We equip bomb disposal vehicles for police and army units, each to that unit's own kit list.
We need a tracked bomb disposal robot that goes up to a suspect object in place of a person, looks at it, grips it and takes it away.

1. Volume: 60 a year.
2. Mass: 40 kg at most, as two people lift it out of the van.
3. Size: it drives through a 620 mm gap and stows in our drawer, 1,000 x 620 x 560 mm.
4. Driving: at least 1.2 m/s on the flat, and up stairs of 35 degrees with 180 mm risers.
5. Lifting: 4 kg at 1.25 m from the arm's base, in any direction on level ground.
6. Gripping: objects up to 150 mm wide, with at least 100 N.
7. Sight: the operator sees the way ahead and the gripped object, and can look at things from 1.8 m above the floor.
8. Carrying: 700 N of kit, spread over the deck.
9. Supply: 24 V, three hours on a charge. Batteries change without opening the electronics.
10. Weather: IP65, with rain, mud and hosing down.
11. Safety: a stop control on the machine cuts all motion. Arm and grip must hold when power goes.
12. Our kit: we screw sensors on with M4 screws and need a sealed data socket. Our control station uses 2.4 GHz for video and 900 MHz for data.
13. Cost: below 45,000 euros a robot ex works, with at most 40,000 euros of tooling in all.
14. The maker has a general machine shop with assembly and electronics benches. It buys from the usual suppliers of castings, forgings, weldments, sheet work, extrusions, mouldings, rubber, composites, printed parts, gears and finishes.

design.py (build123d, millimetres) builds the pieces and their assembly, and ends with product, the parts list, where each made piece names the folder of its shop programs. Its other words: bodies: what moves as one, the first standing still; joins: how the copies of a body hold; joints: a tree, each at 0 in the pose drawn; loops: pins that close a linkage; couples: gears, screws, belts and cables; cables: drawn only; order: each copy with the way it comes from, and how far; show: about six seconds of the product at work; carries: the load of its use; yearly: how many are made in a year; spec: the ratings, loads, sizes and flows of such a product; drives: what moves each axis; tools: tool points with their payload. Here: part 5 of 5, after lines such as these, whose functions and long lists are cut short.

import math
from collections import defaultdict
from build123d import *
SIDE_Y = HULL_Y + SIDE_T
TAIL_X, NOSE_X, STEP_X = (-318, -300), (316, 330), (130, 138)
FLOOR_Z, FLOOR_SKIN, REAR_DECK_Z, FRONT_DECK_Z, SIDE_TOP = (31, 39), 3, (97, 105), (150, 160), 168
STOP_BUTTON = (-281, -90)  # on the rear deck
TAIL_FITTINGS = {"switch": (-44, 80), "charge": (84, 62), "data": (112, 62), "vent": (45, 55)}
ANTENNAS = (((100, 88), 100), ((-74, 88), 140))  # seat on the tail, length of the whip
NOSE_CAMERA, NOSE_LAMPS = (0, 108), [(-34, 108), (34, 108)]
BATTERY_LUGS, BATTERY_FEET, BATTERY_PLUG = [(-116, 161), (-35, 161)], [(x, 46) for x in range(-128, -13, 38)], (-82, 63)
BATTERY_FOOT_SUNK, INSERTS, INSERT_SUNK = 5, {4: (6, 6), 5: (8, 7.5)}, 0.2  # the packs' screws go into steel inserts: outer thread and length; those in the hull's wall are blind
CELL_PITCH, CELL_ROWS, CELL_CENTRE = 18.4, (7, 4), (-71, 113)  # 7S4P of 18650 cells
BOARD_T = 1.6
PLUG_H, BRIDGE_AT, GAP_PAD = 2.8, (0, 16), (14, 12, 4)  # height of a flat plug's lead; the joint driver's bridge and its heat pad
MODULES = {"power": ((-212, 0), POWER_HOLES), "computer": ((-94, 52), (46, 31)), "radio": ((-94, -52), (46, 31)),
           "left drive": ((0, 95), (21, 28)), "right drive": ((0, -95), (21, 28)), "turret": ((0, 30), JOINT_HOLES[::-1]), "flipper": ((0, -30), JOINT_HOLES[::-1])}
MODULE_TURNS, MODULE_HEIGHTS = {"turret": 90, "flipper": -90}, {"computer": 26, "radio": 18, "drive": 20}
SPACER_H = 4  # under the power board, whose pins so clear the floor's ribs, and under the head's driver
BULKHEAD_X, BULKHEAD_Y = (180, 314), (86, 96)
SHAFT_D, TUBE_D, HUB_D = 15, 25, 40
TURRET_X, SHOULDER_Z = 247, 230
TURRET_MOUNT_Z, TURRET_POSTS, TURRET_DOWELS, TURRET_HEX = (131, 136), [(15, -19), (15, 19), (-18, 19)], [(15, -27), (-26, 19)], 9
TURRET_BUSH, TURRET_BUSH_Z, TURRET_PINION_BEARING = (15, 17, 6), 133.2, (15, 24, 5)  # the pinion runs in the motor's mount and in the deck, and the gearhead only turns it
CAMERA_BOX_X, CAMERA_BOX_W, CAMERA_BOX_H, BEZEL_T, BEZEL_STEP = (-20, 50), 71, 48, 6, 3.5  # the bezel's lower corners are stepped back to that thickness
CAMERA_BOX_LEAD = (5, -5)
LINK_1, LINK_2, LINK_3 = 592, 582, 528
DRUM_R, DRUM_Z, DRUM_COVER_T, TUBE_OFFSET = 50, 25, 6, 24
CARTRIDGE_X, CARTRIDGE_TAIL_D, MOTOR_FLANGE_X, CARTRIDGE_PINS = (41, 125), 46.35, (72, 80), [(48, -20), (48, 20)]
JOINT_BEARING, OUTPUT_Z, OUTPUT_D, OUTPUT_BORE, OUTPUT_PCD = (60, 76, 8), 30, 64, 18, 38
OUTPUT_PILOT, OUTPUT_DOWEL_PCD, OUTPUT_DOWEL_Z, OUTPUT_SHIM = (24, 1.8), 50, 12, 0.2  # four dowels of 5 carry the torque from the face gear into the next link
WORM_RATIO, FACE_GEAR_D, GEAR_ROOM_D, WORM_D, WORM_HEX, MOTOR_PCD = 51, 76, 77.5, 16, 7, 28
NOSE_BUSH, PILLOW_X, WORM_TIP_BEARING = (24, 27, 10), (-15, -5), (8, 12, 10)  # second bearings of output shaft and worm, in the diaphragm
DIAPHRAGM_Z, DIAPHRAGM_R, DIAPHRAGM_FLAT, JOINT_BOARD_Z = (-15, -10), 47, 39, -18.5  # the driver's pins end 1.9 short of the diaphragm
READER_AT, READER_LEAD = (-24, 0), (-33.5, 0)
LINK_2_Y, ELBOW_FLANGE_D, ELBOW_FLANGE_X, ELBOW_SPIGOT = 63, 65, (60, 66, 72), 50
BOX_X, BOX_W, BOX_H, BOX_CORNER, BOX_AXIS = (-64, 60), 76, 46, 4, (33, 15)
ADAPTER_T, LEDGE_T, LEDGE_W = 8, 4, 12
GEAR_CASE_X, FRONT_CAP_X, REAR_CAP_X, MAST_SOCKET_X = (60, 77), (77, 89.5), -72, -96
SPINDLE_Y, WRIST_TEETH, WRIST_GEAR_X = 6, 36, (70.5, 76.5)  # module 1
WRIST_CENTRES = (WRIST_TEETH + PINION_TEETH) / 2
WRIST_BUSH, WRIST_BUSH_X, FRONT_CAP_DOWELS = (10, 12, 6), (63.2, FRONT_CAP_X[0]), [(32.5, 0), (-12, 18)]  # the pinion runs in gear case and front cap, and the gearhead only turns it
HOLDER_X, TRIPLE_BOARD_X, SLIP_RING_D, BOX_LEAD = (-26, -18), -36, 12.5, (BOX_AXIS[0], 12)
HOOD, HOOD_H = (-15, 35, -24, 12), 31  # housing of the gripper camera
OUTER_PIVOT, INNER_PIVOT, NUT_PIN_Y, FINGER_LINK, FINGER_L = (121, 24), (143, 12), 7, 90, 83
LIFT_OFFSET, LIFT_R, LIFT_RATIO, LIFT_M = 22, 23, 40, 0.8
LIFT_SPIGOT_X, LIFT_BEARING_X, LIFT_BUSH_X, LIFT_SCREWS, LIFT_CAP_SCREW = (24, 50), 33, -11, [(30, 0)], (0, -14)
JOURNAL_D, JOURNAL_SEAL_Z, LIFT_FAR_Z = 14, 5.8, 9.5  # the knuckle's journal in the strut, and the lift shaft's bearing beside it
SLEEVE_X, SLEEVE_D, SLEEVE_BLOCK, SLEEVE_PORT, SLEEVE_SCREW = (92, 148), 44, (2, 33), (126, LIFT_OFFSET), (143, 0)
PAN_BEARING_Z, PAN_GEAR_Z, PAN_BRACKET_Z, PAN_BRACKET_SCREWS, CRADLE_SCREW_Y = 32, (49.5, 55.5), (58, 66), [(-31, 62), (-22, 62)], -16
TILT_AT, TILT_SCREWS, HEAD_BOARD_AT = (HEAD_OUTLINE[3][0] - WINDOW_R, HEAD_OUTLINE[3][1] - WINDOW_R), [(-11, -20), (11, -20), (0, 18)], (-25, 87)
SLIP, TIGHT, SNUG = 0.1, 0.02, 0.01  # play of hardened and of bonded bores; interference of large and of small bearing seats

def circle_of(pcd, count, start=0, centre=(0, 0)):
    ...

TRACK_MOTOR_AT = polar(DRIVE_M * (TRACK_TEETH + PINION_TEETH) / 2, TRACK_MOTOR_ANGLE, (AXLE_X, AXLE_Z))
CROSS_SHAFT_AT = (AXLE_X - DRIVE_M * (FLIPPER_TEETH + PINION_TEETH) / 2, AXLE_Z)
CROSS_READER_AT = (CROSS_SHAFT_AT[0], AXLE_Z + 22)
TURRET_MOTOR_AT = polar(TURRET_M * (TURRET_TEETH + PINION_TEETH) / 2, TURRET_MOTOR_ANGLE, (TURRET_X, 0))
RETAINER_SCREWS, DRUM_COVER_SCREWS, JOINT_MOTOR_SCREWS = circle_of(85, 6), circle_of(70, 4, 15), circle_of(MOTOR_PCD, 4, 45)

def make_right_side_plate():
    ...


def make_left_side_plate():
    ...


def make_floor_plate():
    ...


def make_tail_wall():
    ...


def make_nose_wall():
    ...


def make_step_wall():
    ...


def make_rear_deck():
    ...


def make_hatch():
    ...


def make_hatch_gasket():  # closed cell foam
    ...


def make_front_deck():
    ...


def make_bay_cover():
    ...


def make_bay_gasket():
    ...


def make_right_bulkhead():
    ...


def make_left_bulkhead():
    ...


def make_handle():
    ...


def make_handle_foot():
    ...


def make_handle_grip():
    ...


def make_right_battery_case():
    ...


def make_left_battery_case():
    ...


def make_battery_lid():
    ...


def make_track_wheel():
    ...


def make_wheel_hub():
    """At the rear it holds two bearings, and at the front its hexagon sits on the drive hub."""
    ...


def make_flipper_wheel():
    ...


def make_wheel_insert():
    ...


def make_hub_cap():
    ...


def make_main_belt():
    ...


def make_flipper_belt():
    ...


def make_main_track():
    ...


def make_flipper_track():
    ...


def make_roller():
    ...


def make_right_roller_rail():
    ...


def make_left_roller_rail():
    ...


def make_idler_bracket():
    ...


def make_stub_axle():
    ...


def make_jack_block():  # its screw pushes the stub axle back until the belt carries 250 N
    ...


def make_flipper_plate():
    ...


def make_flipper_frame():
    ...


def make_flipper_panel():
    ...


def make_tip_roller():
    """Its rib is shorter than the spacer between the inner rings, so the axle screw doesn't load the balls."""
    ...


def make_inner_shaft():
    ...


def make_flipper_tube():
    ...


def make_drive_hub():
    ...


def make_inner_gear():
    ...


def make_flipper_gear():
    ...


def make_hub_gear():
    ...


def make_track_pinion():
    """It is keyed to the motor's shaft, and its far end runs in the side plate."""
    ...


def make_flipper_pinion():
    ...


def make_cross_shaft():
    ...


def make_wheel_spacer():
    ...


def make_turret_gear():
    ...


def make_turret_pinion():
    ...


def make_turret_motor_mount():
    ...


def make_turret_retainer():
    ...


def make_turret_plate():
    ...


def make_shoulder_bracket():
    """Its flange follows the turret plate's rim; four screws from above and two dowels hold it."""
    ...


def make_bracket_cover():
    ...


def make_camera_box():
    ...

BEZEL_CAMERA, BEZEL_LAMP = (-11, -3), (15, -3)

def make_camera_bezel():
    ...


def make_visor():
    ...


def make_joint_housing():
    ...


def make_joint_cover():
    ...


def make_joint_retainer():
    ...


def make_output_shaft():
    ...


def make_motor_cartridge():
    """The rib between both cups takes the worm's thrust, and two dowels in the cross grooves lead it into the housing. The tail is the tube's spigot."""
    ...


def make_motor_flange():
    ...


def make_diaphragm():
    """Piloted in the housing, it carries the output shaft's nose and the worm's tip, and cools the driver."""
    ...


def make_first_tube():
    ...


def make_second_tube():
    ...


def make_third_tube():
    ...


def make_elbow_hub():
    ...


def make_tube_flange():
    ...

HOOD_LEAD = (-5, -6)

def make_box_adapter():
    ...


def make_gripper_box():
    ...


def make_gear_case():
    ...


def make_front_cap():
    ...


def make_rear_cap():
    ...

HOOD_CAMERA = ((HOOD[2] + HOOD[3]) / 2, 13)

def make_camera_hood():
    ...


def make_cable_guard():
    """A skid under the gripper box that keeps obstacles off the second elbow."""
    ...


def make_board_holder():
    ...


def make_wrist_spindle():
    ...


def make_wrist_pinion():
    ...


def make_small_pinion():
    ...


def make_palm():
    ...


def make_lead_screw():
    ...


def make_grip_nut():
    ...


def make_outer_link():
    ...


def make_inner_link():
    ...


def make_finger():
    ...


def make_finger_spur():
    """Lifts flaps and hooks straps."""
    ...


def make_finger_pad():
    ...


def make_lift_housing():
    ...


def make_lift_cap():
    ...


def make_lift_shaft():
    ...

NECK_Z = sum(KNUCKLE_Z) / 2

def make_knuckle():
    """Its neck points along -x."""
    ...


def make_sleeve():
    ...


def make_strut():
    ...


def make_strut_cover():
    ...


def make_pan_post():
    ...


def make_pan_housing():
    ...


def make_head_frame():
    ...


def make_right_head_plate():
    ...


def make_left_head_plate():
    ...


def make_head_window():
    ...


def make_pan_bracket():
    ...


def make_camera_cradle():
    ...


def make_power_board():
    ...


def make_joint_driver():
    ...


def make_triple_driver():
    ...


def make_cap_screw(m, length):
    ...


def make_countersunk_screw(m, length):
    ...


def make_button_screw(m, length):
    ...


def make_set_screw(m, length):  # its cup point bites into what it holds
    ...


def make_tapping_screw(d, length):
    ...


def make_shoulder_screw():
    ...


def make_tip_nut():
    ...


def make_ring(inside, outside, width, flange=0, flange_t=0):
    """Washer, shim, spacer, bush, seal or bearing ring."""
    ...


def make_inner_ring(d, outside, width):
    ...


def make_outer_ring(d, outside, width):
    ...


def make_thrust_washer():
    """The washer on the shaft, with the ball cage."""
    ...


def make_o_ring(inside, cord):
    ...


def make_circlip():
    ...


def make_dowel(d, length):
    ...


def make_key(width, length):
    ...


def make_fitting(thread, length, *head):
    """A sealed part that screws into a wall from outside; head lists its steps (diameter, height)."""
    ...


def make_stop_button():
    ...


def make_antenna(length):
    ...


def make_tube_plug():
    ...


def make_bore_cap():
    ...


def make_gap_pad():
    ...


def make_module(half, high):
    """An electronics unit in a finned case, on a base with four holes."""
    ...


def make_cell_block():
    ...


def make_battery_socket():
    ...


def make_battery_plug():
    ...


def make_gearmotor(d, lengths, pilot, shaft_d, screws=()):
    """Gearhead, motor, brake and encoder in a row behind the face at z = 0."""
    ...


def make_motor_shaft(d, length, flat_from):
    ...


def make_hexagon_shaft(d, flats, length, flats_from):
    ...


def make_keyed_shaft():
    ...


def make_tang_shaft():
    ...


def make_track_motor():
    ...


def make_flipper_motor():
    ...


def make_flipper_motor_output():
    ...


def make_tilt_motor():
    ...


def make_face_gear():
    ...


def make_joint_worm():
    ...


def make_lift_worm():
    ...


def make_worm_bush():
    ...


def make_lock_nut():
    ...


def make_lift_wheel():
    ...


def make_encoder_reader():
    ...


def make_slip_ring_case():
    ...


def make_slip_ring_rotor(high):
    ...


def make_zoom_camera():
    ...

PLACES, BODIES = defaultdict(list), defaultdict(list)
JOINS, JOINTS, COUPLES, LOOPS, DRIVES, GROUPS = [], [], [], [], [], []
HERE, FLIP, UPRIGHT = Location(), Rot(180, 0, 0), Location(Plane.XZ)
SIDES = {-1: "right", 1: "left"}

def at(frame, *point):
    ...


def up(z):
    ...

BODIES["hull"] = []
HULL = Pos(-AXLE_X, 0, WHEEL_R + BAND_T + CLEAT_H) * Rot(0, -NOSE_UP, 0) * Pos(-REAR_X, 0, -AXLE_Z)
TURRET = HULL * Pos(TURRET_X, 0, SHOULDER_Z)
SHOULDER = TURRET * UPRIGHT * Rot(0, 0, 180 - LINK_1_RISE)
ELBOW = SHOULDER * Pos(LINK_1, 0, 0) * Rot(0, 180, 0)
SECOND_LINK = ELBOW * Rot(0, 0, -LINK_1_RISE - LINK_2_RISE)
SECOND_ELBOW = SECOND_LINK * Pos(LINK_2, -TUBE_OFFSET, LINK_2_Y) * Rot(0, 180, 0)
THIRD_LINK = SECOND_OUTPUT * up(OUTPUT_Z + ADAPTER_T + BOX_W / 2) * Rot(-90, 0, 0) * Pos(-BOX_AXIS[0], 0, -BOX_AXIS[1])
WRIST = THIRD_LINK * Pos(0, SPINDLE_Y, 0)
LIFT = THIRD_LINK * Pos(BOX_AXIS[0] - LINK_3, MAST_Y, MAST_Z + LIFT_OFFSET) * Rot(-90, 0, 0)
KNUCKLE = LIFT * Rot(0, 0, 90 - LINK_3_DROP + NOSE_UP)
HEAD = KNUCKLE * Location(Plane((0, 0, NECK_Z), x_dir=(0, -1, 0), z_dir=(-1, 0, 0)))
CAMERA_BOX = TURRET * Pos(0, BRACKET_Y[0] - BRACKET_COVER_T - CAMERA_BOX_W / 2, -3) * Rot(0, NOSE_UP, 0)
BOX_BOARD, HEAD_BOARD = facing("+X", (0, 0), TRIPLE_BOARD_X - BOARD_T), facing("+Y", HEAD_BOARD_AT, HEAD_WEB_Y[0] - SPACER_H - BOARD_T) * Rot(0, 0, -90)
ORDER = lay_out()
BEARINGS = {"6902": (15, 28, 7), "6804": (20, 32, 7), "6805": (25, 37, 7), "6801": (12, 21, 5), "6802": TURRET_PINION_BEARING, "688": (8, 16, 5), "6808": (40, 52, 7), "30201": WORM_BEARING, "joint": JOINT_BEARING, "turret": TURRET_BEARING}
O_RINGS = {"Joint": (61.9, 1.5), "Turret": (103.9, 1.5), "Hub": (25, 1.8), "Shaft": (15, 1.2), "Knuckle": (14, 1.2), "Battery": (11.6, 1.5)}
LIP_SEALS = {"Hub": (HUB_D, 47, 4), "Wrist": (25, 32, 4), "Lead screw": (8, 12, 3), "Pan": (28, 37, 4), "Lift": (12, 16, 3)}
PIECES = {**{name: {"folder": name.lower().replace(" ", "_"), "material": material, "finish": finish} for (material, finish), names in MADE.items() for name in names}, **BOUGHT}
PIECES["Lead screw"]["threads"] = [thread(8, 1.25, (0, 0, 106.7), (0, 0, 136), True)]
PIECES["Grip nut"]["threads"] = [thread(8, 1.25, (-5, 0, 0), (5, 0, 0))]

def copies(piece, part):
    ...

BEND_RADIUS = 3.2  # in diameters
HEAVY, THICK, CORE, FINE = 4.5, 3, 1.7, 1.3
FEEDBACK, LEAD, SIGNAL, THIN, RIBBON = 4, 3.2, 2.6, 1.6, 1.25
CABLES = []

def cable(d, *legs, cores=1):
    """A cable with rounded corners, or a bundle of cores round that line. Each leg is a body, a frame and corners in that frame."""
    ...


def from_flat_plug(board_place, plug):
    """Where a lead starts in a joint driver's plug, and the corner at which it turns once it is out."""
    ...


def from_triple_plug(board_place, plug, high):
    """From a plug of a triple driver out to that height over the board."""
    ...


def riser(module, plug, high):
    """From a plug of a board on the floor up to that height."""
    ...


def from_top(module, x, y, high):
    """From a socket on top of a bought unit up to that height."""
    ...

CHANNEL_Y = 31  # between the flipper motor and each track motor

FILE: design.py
def hull_cables():
    def run(d, *points, cores=1):
        cable(d, ("hull", HULL, *points), cores=cores)

    def to_tail(d, start, point, depth):
        run(d, *start, (TAIL_X[0] + depth + 5 * d, *point), (TAIL_X[0] + depth, *point))

    (plug_x, plug_z), motor_end = BATTERY_PLUG, TRACK_MOTOR_AT[0] - 172
    for side, hand in SIDES.items():
        run(HEAVY, (plug_x, side * 122, plug_z), (plug_x, side * 103, plug_z), (-135, side * 103, 84), *riser("power", f"{hand} battery", 84)[::-1], cores=2)
        for way, column in ((-1, -1), (1, 0)):
            x, y = CELL_CENTRE[0] + column * CELL_PITCH, side * (SIDE_Y + 45)
            run(THICK, (plug_x + 3 * way, side * (SIDE_Y + 14), plug_z), (x, y, plug_z), (x, y, CELL_CENTRE[1] - CELL_PITCH * CELL_ROWS[1] / 2 + 0.2))
        run(THICK, *riser("power", f"{hand} track", 78), (-120, side * 92, 78), *from_top(f"{hand} drive", -12, -3 * side, 78)[::-1], cores=2)
        run(THICK, *from_top(f"{hand} drive", 14, -3 * side, 74), (28, side * 68, 71), (motor_end, side * 68, 71), cores=3)
        run(FEEDBACK, *from_top(f"{hand} drive", 2, -15 * side, 74), (26, side * 55, 71), (motor_end, side * 55, 71))
    run(SIGNAL, *from_top("computer", 44, 23, 75), *from_top("left drive", -18, -15, 75)[::-1])
    run(SIGNAL, *from_top("computer", 46, -15, 88), *from_top("right drive", -18, 15, 88)[::-1])
    run(SIGNAL, *from_top("computer", 6, -23, 82), *from_top("radio", 6, 23, 82)[::-1])
    run(SIGNAL, *from_top("computer", 38, -9, 78), *riser("turret", "bus 1", 78)[::-1])
    run(SIGNAL, *riser("turret", "bus 2", 63), (-30, -30, 63), *riser("flipper", "bus 1", 63)[::-1])
    run(SIGNAL, *riser("power", "monitor", 78), *from_top("computer", -44, -23, 78)[::-1])
    run(CORE, *riser("power", "hull", 70), (-120, -10, 58), (-10, -10, 58), *riser("flipper", "power 1", 58)[::-1], cores=4)
    run(CORE, *riser("flipper", "power 2", 70), (8, -30, 70), *riser("turret", "power 1", 70)[::-1], cores=4)
    run(LEAD, *riser("power", "computer", 88), *from_top("computer", -34, 3, 88)[::-1])
    run(LEAD, *riser("power", "radio", 83), *from_top("radio", -34, 3, 83)[::-1])
    run(LEAD, *riser("power", "stop", 72), (-242, -50, 72), (-264, -80, 62), (*STOP_BUTTON, 62), (*STOP_BUTTON, REAR_DECK_Z[1] - 30))
    to_tail(LEAD, riser("power", "switch", 80), TAIL_FITTINGS["switch"], 26)
    to_tail(FEEDBACK, riser("power", "charge", 74), TAIL_FITTINGS["charge"], 18)
    to_tail(SIGNAL, [(-144, 74, 55), (-165, 74, 55), (-200, 95, 55)], TAIL_FITTINGS["data"], 18)
    to_tail(2.8, [*from_top("radio", -44, 15, 94), (-230, 90, 94)], ANTENNAS[0][0], 12)
    to_tail(2.8, [(-144, -74, 49), (-165, -74, 49), (-200, -80, 52), (-262, -74, 88)], ANTENNAS[1][0], 12)
    run(CORE, *riser("flipper", "motor", 60), (34, -10, 60), (CROSS_SHAFT_AT[0] - 160, -10, 60), cores=2)
    run(THIN, *riser("flipper", "encoder", 92), (140, 50, 92), (165, 50, 122), (CROSS_READER_AT[0], 50, 122), (CROSS_READER_AT[0], BULKHEAD_Y[0] - 15, 122))
    for d, cores, plug, high, over, low in ((CORE, 2, "motor", 58, (22, 46), 40), (SIGNAL, 1, "signal", 63, (16, 42), 44.5), (THIN, 1, "encoder", 56, (30, 22), 48)):
        run(d, *riser("turret", plug, high), (*over, high), (46, CHANNEL_Y, low), (244, CHANNEL_Y, low), (262, TURRET_MOTOR_AT[1], low), (TURRET_MOTOR_AT[0] - 17.5, TURRET_MOTOR_AT[1], low), cores=cores)
    run(SIGNAL, *from_top("computer", 28, -23, 82), (30, -CHANNEL_Y, 82), (260, -CHANNEL_Y, 82), (280, *NOSE_CAMERA), (NOSE_X[1] - 20, *NOSE_CAMERA))
    for point, low in zip(NOSE_LAMPS, (75, 77)):
        run(THIN, *riser("power", "lamps", low), (-140, -CHANNEL_Y, low), (270, -CHANNEL_Y, low), (295, *point), (NOSE_X[1] - 14, *point))


# Beside a joint's motor the leads lie on an arc, in the cartridge's slot: their heights in it, and their corners on the way there
LANE_R, JOINT_LEAD_Z = 20.5, JOINT_BOARD_Z - BOARD_T - PLUG_H
LANES = {"power 2": (-4.6, []), "motor": (-0.7, []), "signal": (2.5, [(18, -39), (30.5, -23)]), "bus 2": (5.3, [(-3, -42), (16, -42), (36, -24.5)])}
TRUNK = {"power": (CORE, 4), "bus": (SIGNAL, 1)}


def lane_of(plug):
    z = LANES[plug][0]
    return TUBE_OFFSET - math.sqrt(LANE_R ** 2 - z ** 2), z


def up_the_tube(plug, length):
    """From a plug of a joint driver along the tube."""
    return [*from_flat_plug(up(JOINT_BOARD_Z) * FLIP, plug), *((*corner, JOINT_LEAD_Z) for corner in LANES[plug][1]), (32.5, *lane_of(plug)), (length, *lane_of(plug))]


def through_the_axis(plug, length):
    lead, corner = from_flat_plug(up(JOINT_BOARD_Z) * FLIP, plug)
    return [lead, corner, (*corner[:2], length)]


def through_the_turret(lane, foot):
    """A free loop under the turret takes its half turn each way."""
    return [("hull", HULL, (TURRET_X + 22, foot, 58), (TURRET_X + 2, foot, 80), (TURRET_X + 2, foot, 108)), ("turret", HULL * Pos(TURRET_X, 0, 0), (lane, -35.5, 146), (lane, -35.5, 183))]

def arm_cables():
    for frame, body, length in ((SHOULDER, "shoulder", 154), (ELBOW, "shoulder", 146), (SECOND_ELBOW, "elbow", 146)):
        back = MOTOR_FLANGE_X[1] + length
        for d, cores, plug in ((CORE, 2, "motor"), (SIGNAL, 1, "signal")):
            z = 2 * LANES[plug][0]
            cable(d, (body, frame, *up_the_tube(plug, back + 10), (back + 10, TUBE_OFFSET, z), (back, TUBE_OFFSET, z)), cores=cores)
        x, y = READER_LEAD
        cable(THIN, (body, frame, *from_flat_plug(up(JOINT_BOARD_Z) * FLIP, "encoder"), (x, y, JOINT_LEAD_Z), (x, y, -2), (READER_AT[0] - 4, y, -2)))
    starts = {"power": [*riser("power", "arm", 70), (-120, 8, 64), (-10, 12, 66), (40, CHANNEL_Y, 58), (240, CHANNEL_Y, 56)], "bus": [*from_top("computer", 46, -3, 84), (40, CHANNEL_Y, 66), (240, CHANNEL_Y, 62)]}
    for (name, (d, cores)), lane, foot, way in zip(TRUNK.items(), (5.5, 1.3), (4, 9), (1, -1)):
        inlet, onward = f"{name} 1", f"{name} 2"
        cable(d, ("hull", HULL, *starts[name]), *through_the_turret(lane, foot), ("turret", TURRET, (lane, -47, -24)),
              ("turret", SHOULDER, through_the_axis(inlet, 47)[2]), ("shoulder", SHOULDER, *through_the_axis(inlet, 0)[::-1]), cores=cores)
        cable(d, ("shoulder", SHOULDER, *up_the_tube(onward, 250), (LINK_1 / 2, TUBE_OFFSET - 12 - 4 * way, 0)), ("shoulder", ELBOW, *up_the_tube(onward, 250)[::-1]), cores=cores)
        cable(d, ("shoulder", ELBOW, *through_the_axis(inlet, 0)), ("elbow", ELBOW, through_the_axis(inlet, 52)[2]), ("elbow", SECOND_LINK, (30, -2.5 * way, 52), (140, -2.5 * way, 52), (230, 0, LINK_2_Y + 6 * way)),
              ("elbow", SECOND_ELBOW, *up_the_tube(onward, 270)[::-1]), cores=cores)
    # In the gripper box the supply passes beside the driver, and the bus over it
    for d, cores, name, corners in ((FINE, 4, "power", [(35, 27, 10.5), (12, 28, 0), (-22, 32, 0), (-57, 32, 0)]), (SIGNAL, 1, "bus", [(31, 24, 14), (12, 16, 18.3), (-30, 16, 18.4), (-57, 20, 18.4)])):
        cable(d, ("elbow", SECOND_ELBOW, *through_the_axis(f"{name} 1", 0)),
              ("second elbow", THIRD_LINK, (corners[0][0], BOX_W / 2 + ADAPTER_T + 2, corners[0][2] + 1), *corners, *from_triple_plug(BOX_BOARD, name, TRIPLE_BOARD_X - BOARD_T - corners[-1][0])[::-1]), cores=cores)
    lead, rear = CAMERA_BOX_LEAD, CAMERA_BOX_X[1] + BEZEL_T
    for d, start, lane, x, point, depth in ((SIGNAL, [*from_top("computer", 18, -23, 86), (30, -CHANNEL_Y, 70)], -2.5, 1.5, BEZEL_CAMERA, 20),
                                            (THIN, [*riser("power", "lamps", 73), (-140, -CHANNEL_Y - 3, 73), (30, -CHANNEL_Y, 66)], -6, -2, BEZEL_LAMP, 14)):
        x += lead[0]
        cable(d, ("hull", HULL, *start, (240, -CHANNEL_Y, 62 + lane)), *through_the_turret(lane, lane), ("turret", CAMERA_BOX, (x, 53, -28), (x, 50, lead[1]), (x, *point), (rear - depth, *point)))


def wrist_and_head_cables():
    def in_box(d, plug, *points, legs=(), cores=1):
        cable(d, ("second elbow", THIRD_LINK, *from_triple_plug(BOX_BOARD, plug, 8.5 + BEND_RADIUS * d), *points), *legs, cores=cores)

    def in_head(plug, *points, legs=()):
        cable(RIBBON, ("pan", HEAD, *from_triple_plug(HEAD_BOARD, plug, 13.5), *points), *legs)

    camera_z, rotor_z = BOX_H / 2 + HOOD_CAMERA[1], PAN_GEAR_Z[1] + 7
    in_box(RIBBON, "motor 1", (-50, -32, 0), (-31, -32, 0), (-23, -26, 0), (GEAR_CASE_X[0] - 77, -26, 0))
    for d, cores, y in ((FINE, 2, SPINDLE_Y + 1.5), (RIBBON, 1, SPINDLE_Y - 2)):
        in_box(d, "motor 2", (-50, y, -18.5), (-31, y, -18.5), (-31, y, 0), (HOLDER_X[0], y, 0), cores=cores)
    in_box(THIN, "camera", (-51, -1.5, 18.5), (-30, -1.5, 18.5), (*HOOD_LEAD, 9), (*HOOD_LEAD, camera_z), (HOOD[1] - 20, HOOD_CAMERA[0], camera_z))
    in_box(RIBBON, "motor 3", (-60, 5, -4), legs=[("second elbow", LIFT, (150, LIFT_OFFSET + 4, -4), (LIFT_SPIGOT_X[1] + 60, LIFT_OFFSET + 4, -4))])
    for d, lane in ((SIGNAL, -0.8), (THIN, 1.4)):
        in_box(d, "onward", (-68, -4, 2 * lane - 6), legs=[("second elbow", LIFT, (SLEEVE_PORT[0], SLEEVE_PORT[1] + lane, 4), (SLEEVE_PORT[0], 20 + lane, 64), (30, 14 + lane, 64), (0, lane, 64)),
                                                           ("head lift", KNUCKLE, (0, lane, NECK_Z), (14 - PAN_GEAR_Z[1], lane, NECK_Z))])
    for plug, y, z, lane in (("power", -18, 79, -1.5), ("bus", -15, 74, 1.5)):
        in_head(plug, (-48, -43, z), (-48, y, z), (-6, y, 70), (lane, 0, 68), (lane, 0, rotor_z))
    in_head("motor 1", (TILT_AT[0] - 15, -37, 78))
    in_head("motor 3", (-48, -43, 102), (-48, 0, 102), (-WRIST_CENTRES - 11, 0, 108))
    in_head("zoom", (-51, -43, 92), (-51, 34, 92), (TILT_AT[0], 34, TILT_AT[1]), legs=[("tilt", HEAD, (TILT_AT[0], 23, TILT_AT[1]))])


hull_cables()
arm_cables()
wrist_and_head_cables()

if __name__ == "__main__":
    assembly = Compound(children=[
        *copies("Floor plate", make_floor_plate()),  # Floor plate
        *copies("Cross shaft", make_cross_shaft()),  # Cross shaft
        *copies("Right bulkhead", make_right_bulkhead()),  # Right bulkhead
        *copies("Track pinion", make_track_pinion()),  # Track pinion
        *copies("Left bulkhead", make_left_bulkhead()),  # Left bulkhead
        *copies("Drive hub", make_drive_hub()),  # Drive hub
        *copies("Inner shaft", make_inner_shaft()),  # Inner shaft
        *copies("Inner gear", make_inner_gear()),  # Inner gear
        *copies("Flipper pinion", make_flipper_pinion()),  # Flipper pinion
        *copies("Flipper tube", make_flipper_tube()),  # Flipper tube
        *copies("Flipper gear", make_flipper_gear()),  # Flipper gear
        *copies("Hub gear", make_hub_gear()),  # Hub gear
        *copies("Power board", make_power_board()),  # Power board
        *copies("Joint driver", make_joint_driver()),  # Joint driver
        *copies("Tail wall", make_tail_wall()),  # Tail wall
        *copies("Nose wall", make_nose_wall()),  # Nose wall
        *copies("Rear deck", make_rear_deck()),  # Rear deck
        *copies("Step wall", make_step_wall()),  # Step wall
        *copies("Front deck", make_front_deck()),  # Front deck
        *copies("Turret retainer", make_turret_retainer()),  # Turret retainer
        *copies("Turret gear", make_turret_gear()),  # Turret gear
        *copies("Turret plate", make_turret_plate()),  # Turret plate
        *copies("Shoulder bracket", make_shoulder_bracket()),  # Shoulder bracket
        *copies("Turret motor mount", make_turret_motor_mount()),  # Turret motor mount
        *copies("Turret pinion", make_turret_pinion()),  # Turret pinion
        *copies("Right side plate", make_right_side_plate()),  # Right side plate
        *copies("Bay gasket", make_bay_gasket()),  # Bay gasket
        *copies("Bay cover", make_bay_cover()),  # Bay cover
        *copies("Left side plate", make_left_side_plate()),  # Left side plate
        *copies("Hatch gasket", make_hatch_gasket()),  # Hatch gasket
        *copies("Hatch", make_hatch()),  # Hatch
        *copies("Right roller rail", make_right_roller_rail()),  # Right roller rail
        *copies("Idler bracket", make_idler_bracket()),  # Idler bracket
        *copies("Roller", make_roller()),  # Roller
        *copies("Stub axle", make_stub_axle()),  # Stub axle
        *copies("Jack block", make_jack_block()),  # Jack block
        *copies("Wheel hub", make_wheel_hub()),  # Wheel hub
        *copies("Track wheel", make_track_wheel()),  # Track wheel
        *copies("Main track", make_main_track()),  # Main track
        *copies("Wheel spacer", make_wheel_spacer()),  # Wheel spacer
        *copies("Flipper plate", make_flipper_plate()),  # Flipper plate
        *copies("Flipper frame", make_flipper_frame()),  # Flipper frame
        *copies("Flipper panel", make_flipper_panel()),  # Flipper panel
        *copies("Tip roller", make_tip_roller()),  # Tip roller
        *copies("Wheel insert", make_wheel_insert()),  # Wheel insert
        *copies("Flipper wheel", make_flipper_wheel()),  # Flipper wheel
        *copies("Hub cap", make_hub_cap()),  # Hub cap
        *copies("Flipper track", make_flipper_track()),  # Flipper track
        *copies("Battery lid", make_battery_lid()),  # Battery lid
        *copies("Right battery case", make_right_battery_case()),  # Right battery case
        *copies("Handle foot", make_handle_foot()),  # Handle foot
        *copies("Handle", make_handle()),  # Handle
        *copies("Handle grip", make_handle_grip()),  # Handle grip
        *copies("Left roller rail", make_left_roller_rail()),  # Left roller rail
        *copies("Left battery case", make_left_battery_case()),  # Left battery case
        *copies("First tube", make_first_tube()),  # First tube
        *copies("Joint housing", make_joint_housing()),  # Joint housing
        *copies("Joint retainer", make_joint_retainer()),  # Joint retainer
        *copies("Output shaft", make_output_shaft()),  # Output shaft
        *copies("Motor cartridge", make_motor_cartridge()),  # Motor cartridge
        *copies("Motor flange", make_motor_flange()),  # Motor flange
        *copies("Diaphragm", make_diaphragm()),  # Diaphragm
        *copies("Joint cover", make_joint_cover()),  # Joint cover
        *copies("Camera box", make_camera_box()),  # Camera box
        *copies("Camera bezel", make_camera_bezel()),  # Camera bezel
        *copies("Visor", make_visor()),  # Visor
        *copies("Bracket cover", make_bracket_cover()),  # Bracket cover
        *copies("Elbow hub", make_elbow_hub()),  # Elbow hub
        *copies("Tube flange", make_tube_flange()),  # Tube flange
        *copies("Second tube", make_second_tube()),  # Second tube
        *copies("Box adapter", make_box_adapter()),  # Box adapter
        *copies("Gripper box", make_gripper_box()),  # Gripper box
        *copies("Gear case", make_gear_case()),  # Gear case
        *copies("Wrist pinion", make_wrist_pinion()),  # Wrist pinion
        *copies("Small pinion", make_small_pinion()),  # Small pinion
        *copies("Wrist spindle", make_wrist_spindle()),  # Wrist spindle
        *copies("Front cap", make_front_cap()),  # Front cap
        *copies("Board holder", make_board_holder()),  # Board holder
        *copies("Triple driver", make_triple_driver()),  # Triple driver
        *copies("Rear cap", make_rear_cap()),  # Rear cap
        *copies("Camera hood", make_camera_hood()),  # Camera hood
        *copies("Cable guard", make_cable_guard()),  # Cable guard
        *copies("Palm", make_palm()),  # Palm
        *copies("Grip nut", make_grip_nut()),  # Grip nut
        *copies("Lead screw", make_lead_screw()),  # Lead screw
        *copies("Inner link", make_inner_link()),  # Inner link
        *copies("Finger", make_finger()),  # Finger
        *copies("Finger pad", make_finger_pad()),  # Finger pad
        *copies("Outer link", make_outer_link()),  # Outer link
        *copies("Finger spur", make_finger_spur()),  # Finger spur
        *copies("Lift housing", make_lift_housing()),  # Lift housing
        *copies("Lift shaft", make_lift_shaft()),  # Lift shaft
        *copies("Lift cap", make_lift_cap()),  # Lift cap
        *copies("Third tube", make_third_tube()),  # Third tube
        *copies("Sleeve", make_sleeve()),  # Sleeve
        *copies("Head frame", make_head_frame()),  # Head frame
        *copies("Pan housing", make_pan_housing()),  # Pan housing
        *copies("Pan post", make_pan_post()),  # Pan post
        *copies("Pan bracket", make_pan_bracket()),  # Pan bracket
        *copies("Camera cradle", make_camera_cradle()),  # Camera cradle
        *copies("Head window", make_head_window()),  # Head window
        *copies("Right head plate", make_right_head_plate()),  # Right head plate
        *copies("Left head plate", make_left_head_plate()),  # Left head plate
        *copies("Knuckle", make_knuckle()),  # Knuckle
        *copies("Strut", make_strut()),  # Strut
        *copies("Strut cover", make_strut_cover()),  # Strut cover
        *copies("Flipper motor", make_flipper_motor()),  # Flipper motor
        *copies("Flipper motor output", make_flipper_motor_output()),  # Flipper motor output
        *copies("Key 5x5x32", make_key(5, 32)),  # Key 5x5x32
        *copies("Cross shaft encoder ring", make_ring(SHAFT_D + SLIP, 26, 4)),  # Cross shaft encoder ring
        *copies("Bearing 6902 outer ring", make_outer_ring(*BEARINGS["6902"])),  # Bearing 6902 outer ring
        *copies("Bearing 6902 inner ring", make_inner_ring(*BEARINGS["6902"])),  # Bearing 6902 inner ring
        *copies("Bearing 6804 outer ring", make_outer_ring(*BEARINGS["6804"])),  # Bearing 6804 outer ring
        *copies("Bearing 6804 inner ring", make_inner_ring(*BEARINGS["6804"])),  # Bearing 6804 inner ring
        *copies("Track motor", make_track_motor()),  # Track motor
        *copies("Track motor shaft", make_keyed_shaft()),  # Track motor shaft
        *copies("Key 4x4x28", make_key(4, 28)),  # Key 4x4x28
        *copies("Dowel 8x55", make_dowel(8, 55)),  # Dowel 8x55
        *copies("Encoder reader", make_encoder_reader()),  # Encoder reader
        *copies("Pinion spacer", make_ring(SHAFT_D, 18, 13)),  # Pinion spacer
        *copies("End washer", make_ring(5.3, 18, 1.2)),  # End washer
        *copies("Flanged bush 15", make_ring(SHAFT_D, 17, 12, 23, 1)),  # Flanged bush 15
        *copies("Bush 15", make_ring(SHAFT_D, 17, 15)),  # Bush 15
        *copies("Flanged bush 25", make_ring(TUBE_D, 28, 16.5, 35, 1.5)),  # Flanged bush 25
        *copies("Bush 25", make_ring(TUBE_D, 28, 20)),  # Bush 25
        *copies("Hub shim", make_ring(HUB_D, 43.5, 0.5)),  # Hub shim
        *copies("Computer", make_module(MODULES["computer"][1], MODULE_HEIGHTS["computer"])),  # Computer
        *copies("Radio", make_module(MODULES["radio"][1], MODULE_HEIGHTS["radio"])),  # Radio
        *copies("Track drive", make_module(MODULES["left drive"][1], MODULE_HEIGHTS["drive"])),  # Track drive
        *copies("Main switch", make_fitting(16, 26, (19, 2), (13, 2))),  # Main switch
        *copies("Stop button", make_stop_button()),  # Stop button
        *copies("Tail socket", make_fitting(16, 18, (21, 3), (17, 4), (22, 15))),  # Tail socket
        *copies("Vent plug", make_fitting(12, 9, (16, 6))),  # Vent plug
        *copies("Video antenna", make_antenna(ANTENNAS[0][1])),  # Video antenna
        *copies("Data antenna", make_antenna(ANTENNAS[1][1])),  # Data antenna
        *copies("Camera", make_fitting(16, 20, (19, 3), (13, 1.5))),  # Camera
        *copies("Lamp", make_fitting(12, 14, (15, 2), (10, 2))),  # Lamp
        *copies("Bearing turret outer ring", make_outer_ring(*BEARINGS["turret"])),  # Bearing turret outer ring
        *copies("Bearing turret inner ring", make_inner_ring(*BEARINGS["turret"])),  # Bearing turret inner ring
        *copies("Turret O-ring", make_o_ring(*O_RINGS["Turret"])),  # Turret O-ring
        *copies("Turret motor", make_gearmotor(36, (40, 32, 14, 9), (22, 2), 10, circle_of(MOTOR_PCD, 4))),  # Turret motor
        *copies("Turret motor shaft", make_hexagon_shaft(10, TURRET_HEX, 18, 2.2)),  # Turret motor shaft
        *copies("Turret bush", make_ring(*TURRET_BUSH)),  # Turret bush
        *copies("Bearing 6802 outer ring", make_outer_ring(*BEARINGS["6802"])),  # Bearing 6802 outer ring
        *copies("Bearing 6802 inner ring", make_inner_ring(*BEARINGS["6802"])),  # Bearing 6802 inner ring
        *copies("Dowel 3x10", make_dowel(3, 10)),  # Dowel 3x10
        *copies("Dowel 5x16", make_dowel(5, 16)),  # Dowel 5x16
        *copies("Thread insert M4", make_ring(4, *INSERTS[4])),  # Thread insert M4
        *copies("Thread insert M5", make_ring(5, *INSERTS[5])),  # Thread insert M5
        *copies("Bearing 6808 outer ring", make_outer_ring(*BEARINGS["6808"])),  # Bearing 6808 outer ring
        *copies("Bearing 6808 inner ring", make_inner_ring(*BEARINGS["6808"])),  # Bearing 6808 inner ring
        *copies("Hub seal", make_ring(*LIP_SEALS["Hub"])),  # Hub seal
        *copies("Lift seal", make_ring(*LIP_SEALS["Lift"])),  # Lift seal
        *copies("Pan seal", make_ring(*LIP_SEALS["Pan"])),  # Pan seal
        *copies("Lead screw seal", make_ring(*LIP_SEALS["Lead screw"])),  # Lead screw seal
        *copies("Wrist seal", make_ring(*LIP_SEALS["Wrist"])),  # Wrist seal
        *copies("Battery socket", make_battery_socket()),  # Battery socket
        *copies("Roller pin", make_shoulder_screw()),  # Roller pin
        *copies("Main belt", make_main_belt()),  # Main belt
        *copies("Flipper belt", make_flipper_belt()),  # Flipper belt
        *copies("Bearing 6805 outer ring", make_outer_ring(*BEARINGS["6805"])),  # Bearing 6805 outer ring
        *copies("Bearing 6805 inner ring", make_inner_ring(*BEARINGS["6805"])),  # Bearing 6805 inner ring
        *copies("Circlip 25", make_circlip()),  # Circlip 25
        *copies("Hub O-ring", make_o_ring(*O_RINGS["Hub"])),  # Hub O-ring
        *copies("Bearing 688 outer ring", make_outer_ring(*BEARINGS["688"])),  # Bearing 688 outer ring
        *copies("Bearing 688 inner ring", make_inner_ring(*BEARINGS["688"])),  # Bearing 688 inner ring
        *copies("Tip spacer", make_ring(8, 10, 15)),  # Tip spacer
        *copies("Tip shim", make_ring(8, 10, 0.5)),  # Tip shim
        *copies("Tip washer", make_ring(8, 14, 1)),  # Tip washer
        *copies("Tip nut", make_tip_nut()),  # Tip nut
        *copies("Shaft O-ring", make_o_ring(*O_RINGS["Shaft"])),  # Shaft O-ring
        *copies("Flipper thrust washer", make_ring(15.2, 30, 1.4)),  # Flipper thrust washer
        *copies("Battery plug", make_battery_plug()),  # Battery plug
        *copies("Battery O-ring", make_o_ring(*O_RINGS["Battery"])),  # Battery O-ring
        *copies("Cell block", make_cell_block()),  # Cell block
        *copies("Handle plug", make_tube_plug()),  # Handle plug
        *copies("Bearing joint outer ring", make_outer_ring(*BEARINGS["joint"])),  # Bearing joint outer ring
        *copies("Bearing joint inner ring", make_inner_ring(*BEARINGS["joint"])),  # Bearing joint inner ring
        *copies("Joint O-ring", make_o_ring(*O_RINGS["Joint"])),  # Joint O-ring
        *copies("Dowel 5x22", make_dowel(5, 22)),  # Dowel 5x22
        *copies("Gap pad", make_gap_pad()),  # Gap pad
        *copies("Joint shim", make_ring(JOINT_BEARING[0], OUTPUT_D, OUTPUT_SHIM)),  # Joint shim
        *copies("Needle bearing", make_ring(*WORM_TIP_BEARING)),  # Needle bearing
        *copies("Bush 24", make_ring(*NOSE_BUSH)),  # Bush 24
        *copies("Face gear", make_face_gear()),  # Face gear
        *copies("Joint encoder ring", make_ring(24 + SLIP, 30, 4)),  # Joint encoder ring
        *copies("Bearing 30201 outer ring", make_outer_ring(*BEARINGS["30201"])),  # Bearing 30201 outer ring
        *copies("Bearing 30201 inner ring", make_inner_ring(*BEARINGS["30201"])),  # Bearing 30201 inner ring
        *copies("Joint worm", make_joint_worm()),  # Joint worm
        *copies("Worm nut", make_lock_nut()),  # Worm nut
        *copies("Shoulder motor", make_gearmotor(36, (50, 70, 22, 12), (22, 2), 8, JOINT_MOTOR_SCREWS)),  # Shoulder motor
        *copies("Shoulder motor shaft", make_hexagon_shaft(8, WORM_HEX, 14, 2)),  # Shoulder motor shaft
        *copies("Dowel 5x50", make_dowel(5, 50)),  # Dowel 5x50
        *copies("Elbow motor", make_gearmotor(36, (42, 70, 22, 12), (22, 2), 8, JOINT_MOTOR_SCREWS)),  # Elbow motor
        *copies("Elbow motor shaft", make_hexagon_shaft(8, WORM_HEX, 14, 2)),  # Elbow motor shaft
        *copies("Camera grommet", make_ring(8, 10.2, 8, 12, 1)),  # Camera grommet
        *copies("Bore cap", make_bore_cap()),  # Bore cap
        *copies("Box grommet", make_ring(11, 14.2, 6)),  # Box grommet
        *copies("Wrist motor", make_gearmotor(26, (30, 26, 12, 9), (12, 3), 6, circle_of(20, 2, 90))),  # Wrist motor
        *copies("Wrist motor shaft", make_motor_shaft(6, 16.5, 3.1)),  # Wrist motor shaft
        *copies("Wrist bush", make_ring(*WRIST_BUSH)),  # Wrist bush
        *copies("Thrust bush", make_ring(8, 12, 6, 16, 2)),  # Thrust bush
        *copies("Thrust bearing shaft washer", make_thrust_washer()),  # Thrust bearing shaft washer
        *copies("Thrust bearing housing washer", make_ring(8.2, 16, 2.4)),  # Thrust bearing housing washer
        *copies("Grip motor", make_gearmotor(22, (22, 28, 10), (16, 8), 6)),  # Grip motor
        *copies("Grip motor shaft", make_tang_shaft()),  # Grip motor shaft
        *copies("Slip ring case", make_slip_ring_case()),  # Slip ring case
        *copies("Wrist slip ring rotor", make_slip_ring_rotor(4)),  # Wrist slip ring rotor
        *copies("Dowel 4x35", make_dowel(4, 35)),  # Dowel 4x35
        *copies("Dowel 4x40", make_dowel(4, 40)),  # Dowel 4x40
        *copies("Dowel 4x50", make_dowel(4, 50)),  # Dowel 4x50
        *copies("Worm bush", make_worm_bush()),  # Worm bush
        *copies("Bearing 6801 outer ring", make_outer_ring(*BEARINGS["6801"])),  # Bearing 6801 outer ring
        *copies("Bearing 6801 inner ring", make_inner_ring(*BEARINGS["6801"])),  # Bearing 6801 inner ring
        *copies("Key 4x4x14", make_key(4, 14)),  # Key 4x4x14
        *copies("Lift wheel", make_lift_wheel()),  # Lift wheel
        *copies("Lift worm", make_lift_worm()),  # Lift worm
        *copies("Worm spacer", make_ring(13, 15.8, 4)),  # Worm spacer
        *copies("Lift motor", make_gearmotor(22, (22, 28, 10), (16, 8), 6)),  # Lift motor
        *copies("Lift motor shaft", make_motor_shaft(6, 16.5, 8.5)),  # Lift motor shaft
        *copies("Head slip ring rotor", make_slip_ring_rotor(7)),  # Head slip ring rotor
        *copies("Pan motor", make_gearmotor(22, (18, 20, 10), (16, 8), 6)),  # Pan motor
        *copies("Pan motor shaft", make_motor_shaft(6, 16.5, 8.5)),  # Pan motor shaft
        *copies("Tilt motor", make_tilt_motor()),  # Tilt motor
        *copies("Tilt motor shaft", make_motor_shaft(6, 12, 3)),  # Tilt motor shaft
        *copies("Zoom camera", make_zoom_camera()),  # Zoom camera
        *copies("Board spacer", make_ring(3.2, 6, SPACER_H)),  # Board spacer
        *copies("Knuckle O-ring", make_o_ring(*O_RINGS["Knuckle"])),  # Knuckle O-ring
        *copies("Bush 14", make_ring(JOURNAL_D, JOURNAL_D + 2, 5)),  # Bush 14
        *copies("Button screw M3x6", make_button_screw(3, 6)),  # Button screw M3x6
        *copies("Button screw M3x8", make_button_screw(3, 8)),  # Button screw M3x8
        *copies("Button screw M3x10", make_button_screw(3, 10)),  # Button screw M3x10
        *copies("Button screw M3x14", make_button_screw(3, 14)),  # Button screw M3x14
        *copies("Button screw M5x12", make_button_screw(5, 12)),  # Button screw M5x12
        *copies("Button screw M6x16", make_button_screw(6, 16)),  # Button screw M6x16
        *copies("Button screw M8x40", make_button_screw(8, 40)),  # Button screw M8x40
        *copies("Cap screw M2.5x8", make_cap_screw(2.5, 8)),  # Cap screw M2.5x8
        *copies("Cap screw M3x6", make_cap_screw(3, 6)),  # Cap screw M3x6
        *copies("Cap screw M3x8", make_cap_screw(3, 8)),  # Cap screw M3x8
        *copies("Cap screw M3x10", make_cap_screw(3, 10)),  # Cap screw M3x10
        *copies("Cap screw M3x12", make_cap_screw(3, 12)),  # Cap screw M3x12
        *copies("Cap screw M3x16", make_cap_screw(3, 16)),  # Cap screw M3x16
        *copies("Cap screw M3x30", make_cap_screw(3, 30)),  # Cap screw M3x30
        *copies("Cap screw M4x12", make_cap_screw(4, 12)),  # Cap screw M4x12
        *copies("Cap screw M4x16", make_cap_screw(4, 16)),  # Cap screw M4x16
        *copies("Cap screw M4x25", make_cap_screw(4, 25)),  # Cap screw M4x25
        *copies("Cap screw M4x30", make_cap_screw(4, 30)),  # Cap screw M4x30
        *copies("Cap screw M4x75", make_cap_screw(4, 75)),  # Cap screw M4x75
        *copies("Cap screw M5x16", make_cap_screw(5, 16)),  # Cap screw M5x16
        *copies("Cap screw M5x20", make_cap_screw(5, 20)),  # Cap screw M5x20
        *copies("Cap screw M5x80", make_cap_screw(5, 80)),  # Cap screw M5x80
        *copies("Cap screw M6x20", make_cap_screw(6, 20)),  # Cap screw M6x20
        *copies("Countersunk screw M3x8", make_countersunk_screw(3, 8)),  # Countersunk screw M3x8
        *copies("Countersunk screw M3x10", make_countersunk_screw(3, 10)),  # Countersunk screw M3x10
        *copies("Countersunk screw M3x12", make_countersunk_screw(3, 12)),  # Countersunk screw M3x12
        *copies("Countersunk screw M3x14", make_countersunk_screw(3, 14)),  # Countersunk screw M3x14
        *copies("Countersunk screw M4x10", make_countersunk_screw(4, 10)),  # Countersunk screw M4x10
        *copies("Countersunk screw M4x12", make_countersunk_screw(4, 12)),  # Countersunk screw M4x12
        *copies("Countersunk screw M4x16", make_countersunk_screw(4, 16)),  # Countersunk screw M4x16
        *copies("Countersunk screw M4x20", make_countersunk_screw(4, 20)),  # Countersunk screw M4x20
        *copies("Countersunk screw M5x16", make_countersunk_screw(5, 16)),  # Countersunk screw M5x16
        *copies("Set screw M3x4", make_set_screw(3, 4)),  # Set screw M3x4
        *copies("Set screw M3x5", make_set_screw(3, 5)),  # Set screw M3x5
        *copies("Set screw M3x6", make_set_screw(3, 6)),  # Set screw M3x6
        *copies("Set screw M3x20", make_set_screw(3, 20)),  # Set screw M3x20
        *copies("Set screw M4x8", make_set_screw(4, 8)),  # Set screw M4x8
        *copies("Set screw M5x6", make_set_screw(5, 6)),  # Set screw M5x6
        *copies("Set screw M5x16", make_set_screw(5, 16)),  # Set screw M5x16
        *copies("Tapping screw 2.9x9.5", make_tapping_screw(2.9, 9.5)),  # Tapping screw 2.9x9.5
        *copies("Tapping screw 4.2x19", make_tapping_screw(4.2, 19)),  # Tapping screw 4.2x19
    ])

product = {
    "name": "Tracked bomb disposal robot",
    "yearly": 60,
    "pieces": PIECES,
    "bodies": dict(BODIES),
    "joins": JOINS,
    "joints": JOINTS,
    "couples": COUPLES,
    "loops": LOOPS,
    "drives": DRIVES,

    # Rails
    #   Battery, 25.2 V: two 10 Ah packs with protection boards, each by two 6 mm2 cores to a 40 A fuse and an ideal diode on the power board. The tail socket charges them through diodes.
    #   Drives, 24 V, 39 A rated; the computer keeps the peak under 65 A, of which the tracks may take 54. Two 70 A contactors in series, each with its coil on a contact of its own
    #   in the stop button, which so cuts all drives and lets the brakes fall in. The computer closes the first if the link behind it is dead. A small relay, whose coil is on the second's stop contact,
    #   then charges the rail's 2700 uF through 2.2 ohms and a slow 2 A fuse: against the 13.5 W that cameras, drivers and track drives draw at rest, to 94 % in 30 ms. At 90 % the computer closes the second.
    #   Its branches have fuses: each track 25 A (2.5 mm2), arm 15 A and hull 10 A (two 0.75 mm2 cores a pole).
    #   Logic, 12 V, 3 A: from the main switch and the power board's converter, for computer, radio, hull and turret cameras and lamps. Each driver makes 5 V, 0.1 A for its encoders.
    # Drivers, all on the computer's RS-485 bus (blue; up the arm it has a video pair for the gripper's camera and another for the head's)
    #   Track motors, 10 A, 27 A peak: a track drive each, by three 2.5 mm2 phases, and a 4 mm lead for brake and encoder.
    #   Flipper motor, 4 A, and cross shaft encoder; turret motor, 3 A, with its brake and its absolute encoder: a joint driver each on the floor, by a pair of cores and a lead for each of the rest.
    #   Shoulder, 6 A, 8.3 A peak, and both elbows, 4 A: the joint driver under each cover, by a pair of cores, a lead for brake and motor encoder, and one to the output encoder.
    #   The trunk runs up the turret's bore, through each output shaft and along each tube from driver to driver; the computer keeps their sum under 12 A.
    #   Wrist motor with brake, 1 A; grip motor, 2 A, over the wrist slip ring; lift motor, 0.7 A, up the third tube: the triple driver in the gripper box, by a ribbon each that also serves
    #   the absolute encoder. It gives the gripper camera 12 V, and feeds the head through a 2 A fuse, strut, knuckle and head slip ring.
    #   Pan and tilt motors, 0.5 A, with absolute encoders, and zoom camera with its control line: the triple driver in the head, by ribbons.
    #   Nose and turret cameras: the computer's other video inputs. Lamps: the logic rail. Antennas: the radio, by 2.8 mm coaxial leads. Tether socket: the computer.
    "cables": CABLES,
    # The full reach of 1.4 m holds astern, and ahead with the flippers on the ground. From joint angles and the hull's tilt the computer keeps the mass centre
    # over the tracks: with 4 kg it allows 1 m to the sides, and 0.5 m ahead while the flippers are raised.
    # There it asks the operator to turn the hull until the object lies ahead and then to lower the flippers, and until that is done it lets the arm move only within these limits.
    "tools": [{"on": "Finger-1", "at": at(WRIST, OUTER_PIVOT[0] + FINGER_LINK + FINGER_L - 20, 0, 0), "payload_kg": 4}],
    "carries": [{"on": ["Hatch-1", "Rear deck-1", "Front deck-1"], "newtons": 700}],
    "order": ORDER,
    "show": [{"move": {"left track": 180, "right track": 180, "pan": 50, "tilt": -25, "grip": 17}, "seconds": 1.2},
             {"move": {"turret": 15, "shoulder": 95, "elbow": 25, "second elbow": -35, "wrist": 90, "head lift": -40, "pan": 0}, "seconds": 2},
             {"move": {"grip": 6}, "seconds": 0.6},
             {"move": {"turret": -35, "shoulder": 45, "elbow": 25, "second elbow": -10, "wrist": 0, "head lift": 0, "tilt": 0}, "seconds": 1.4},
             {"move": {"left track": 0, "right track": 360, "flippers": -60}, "seconds": 1.2}],
    "spec": {"grams": 40000, "volts": 24, "ip": 65, "run_hours": 3},
}
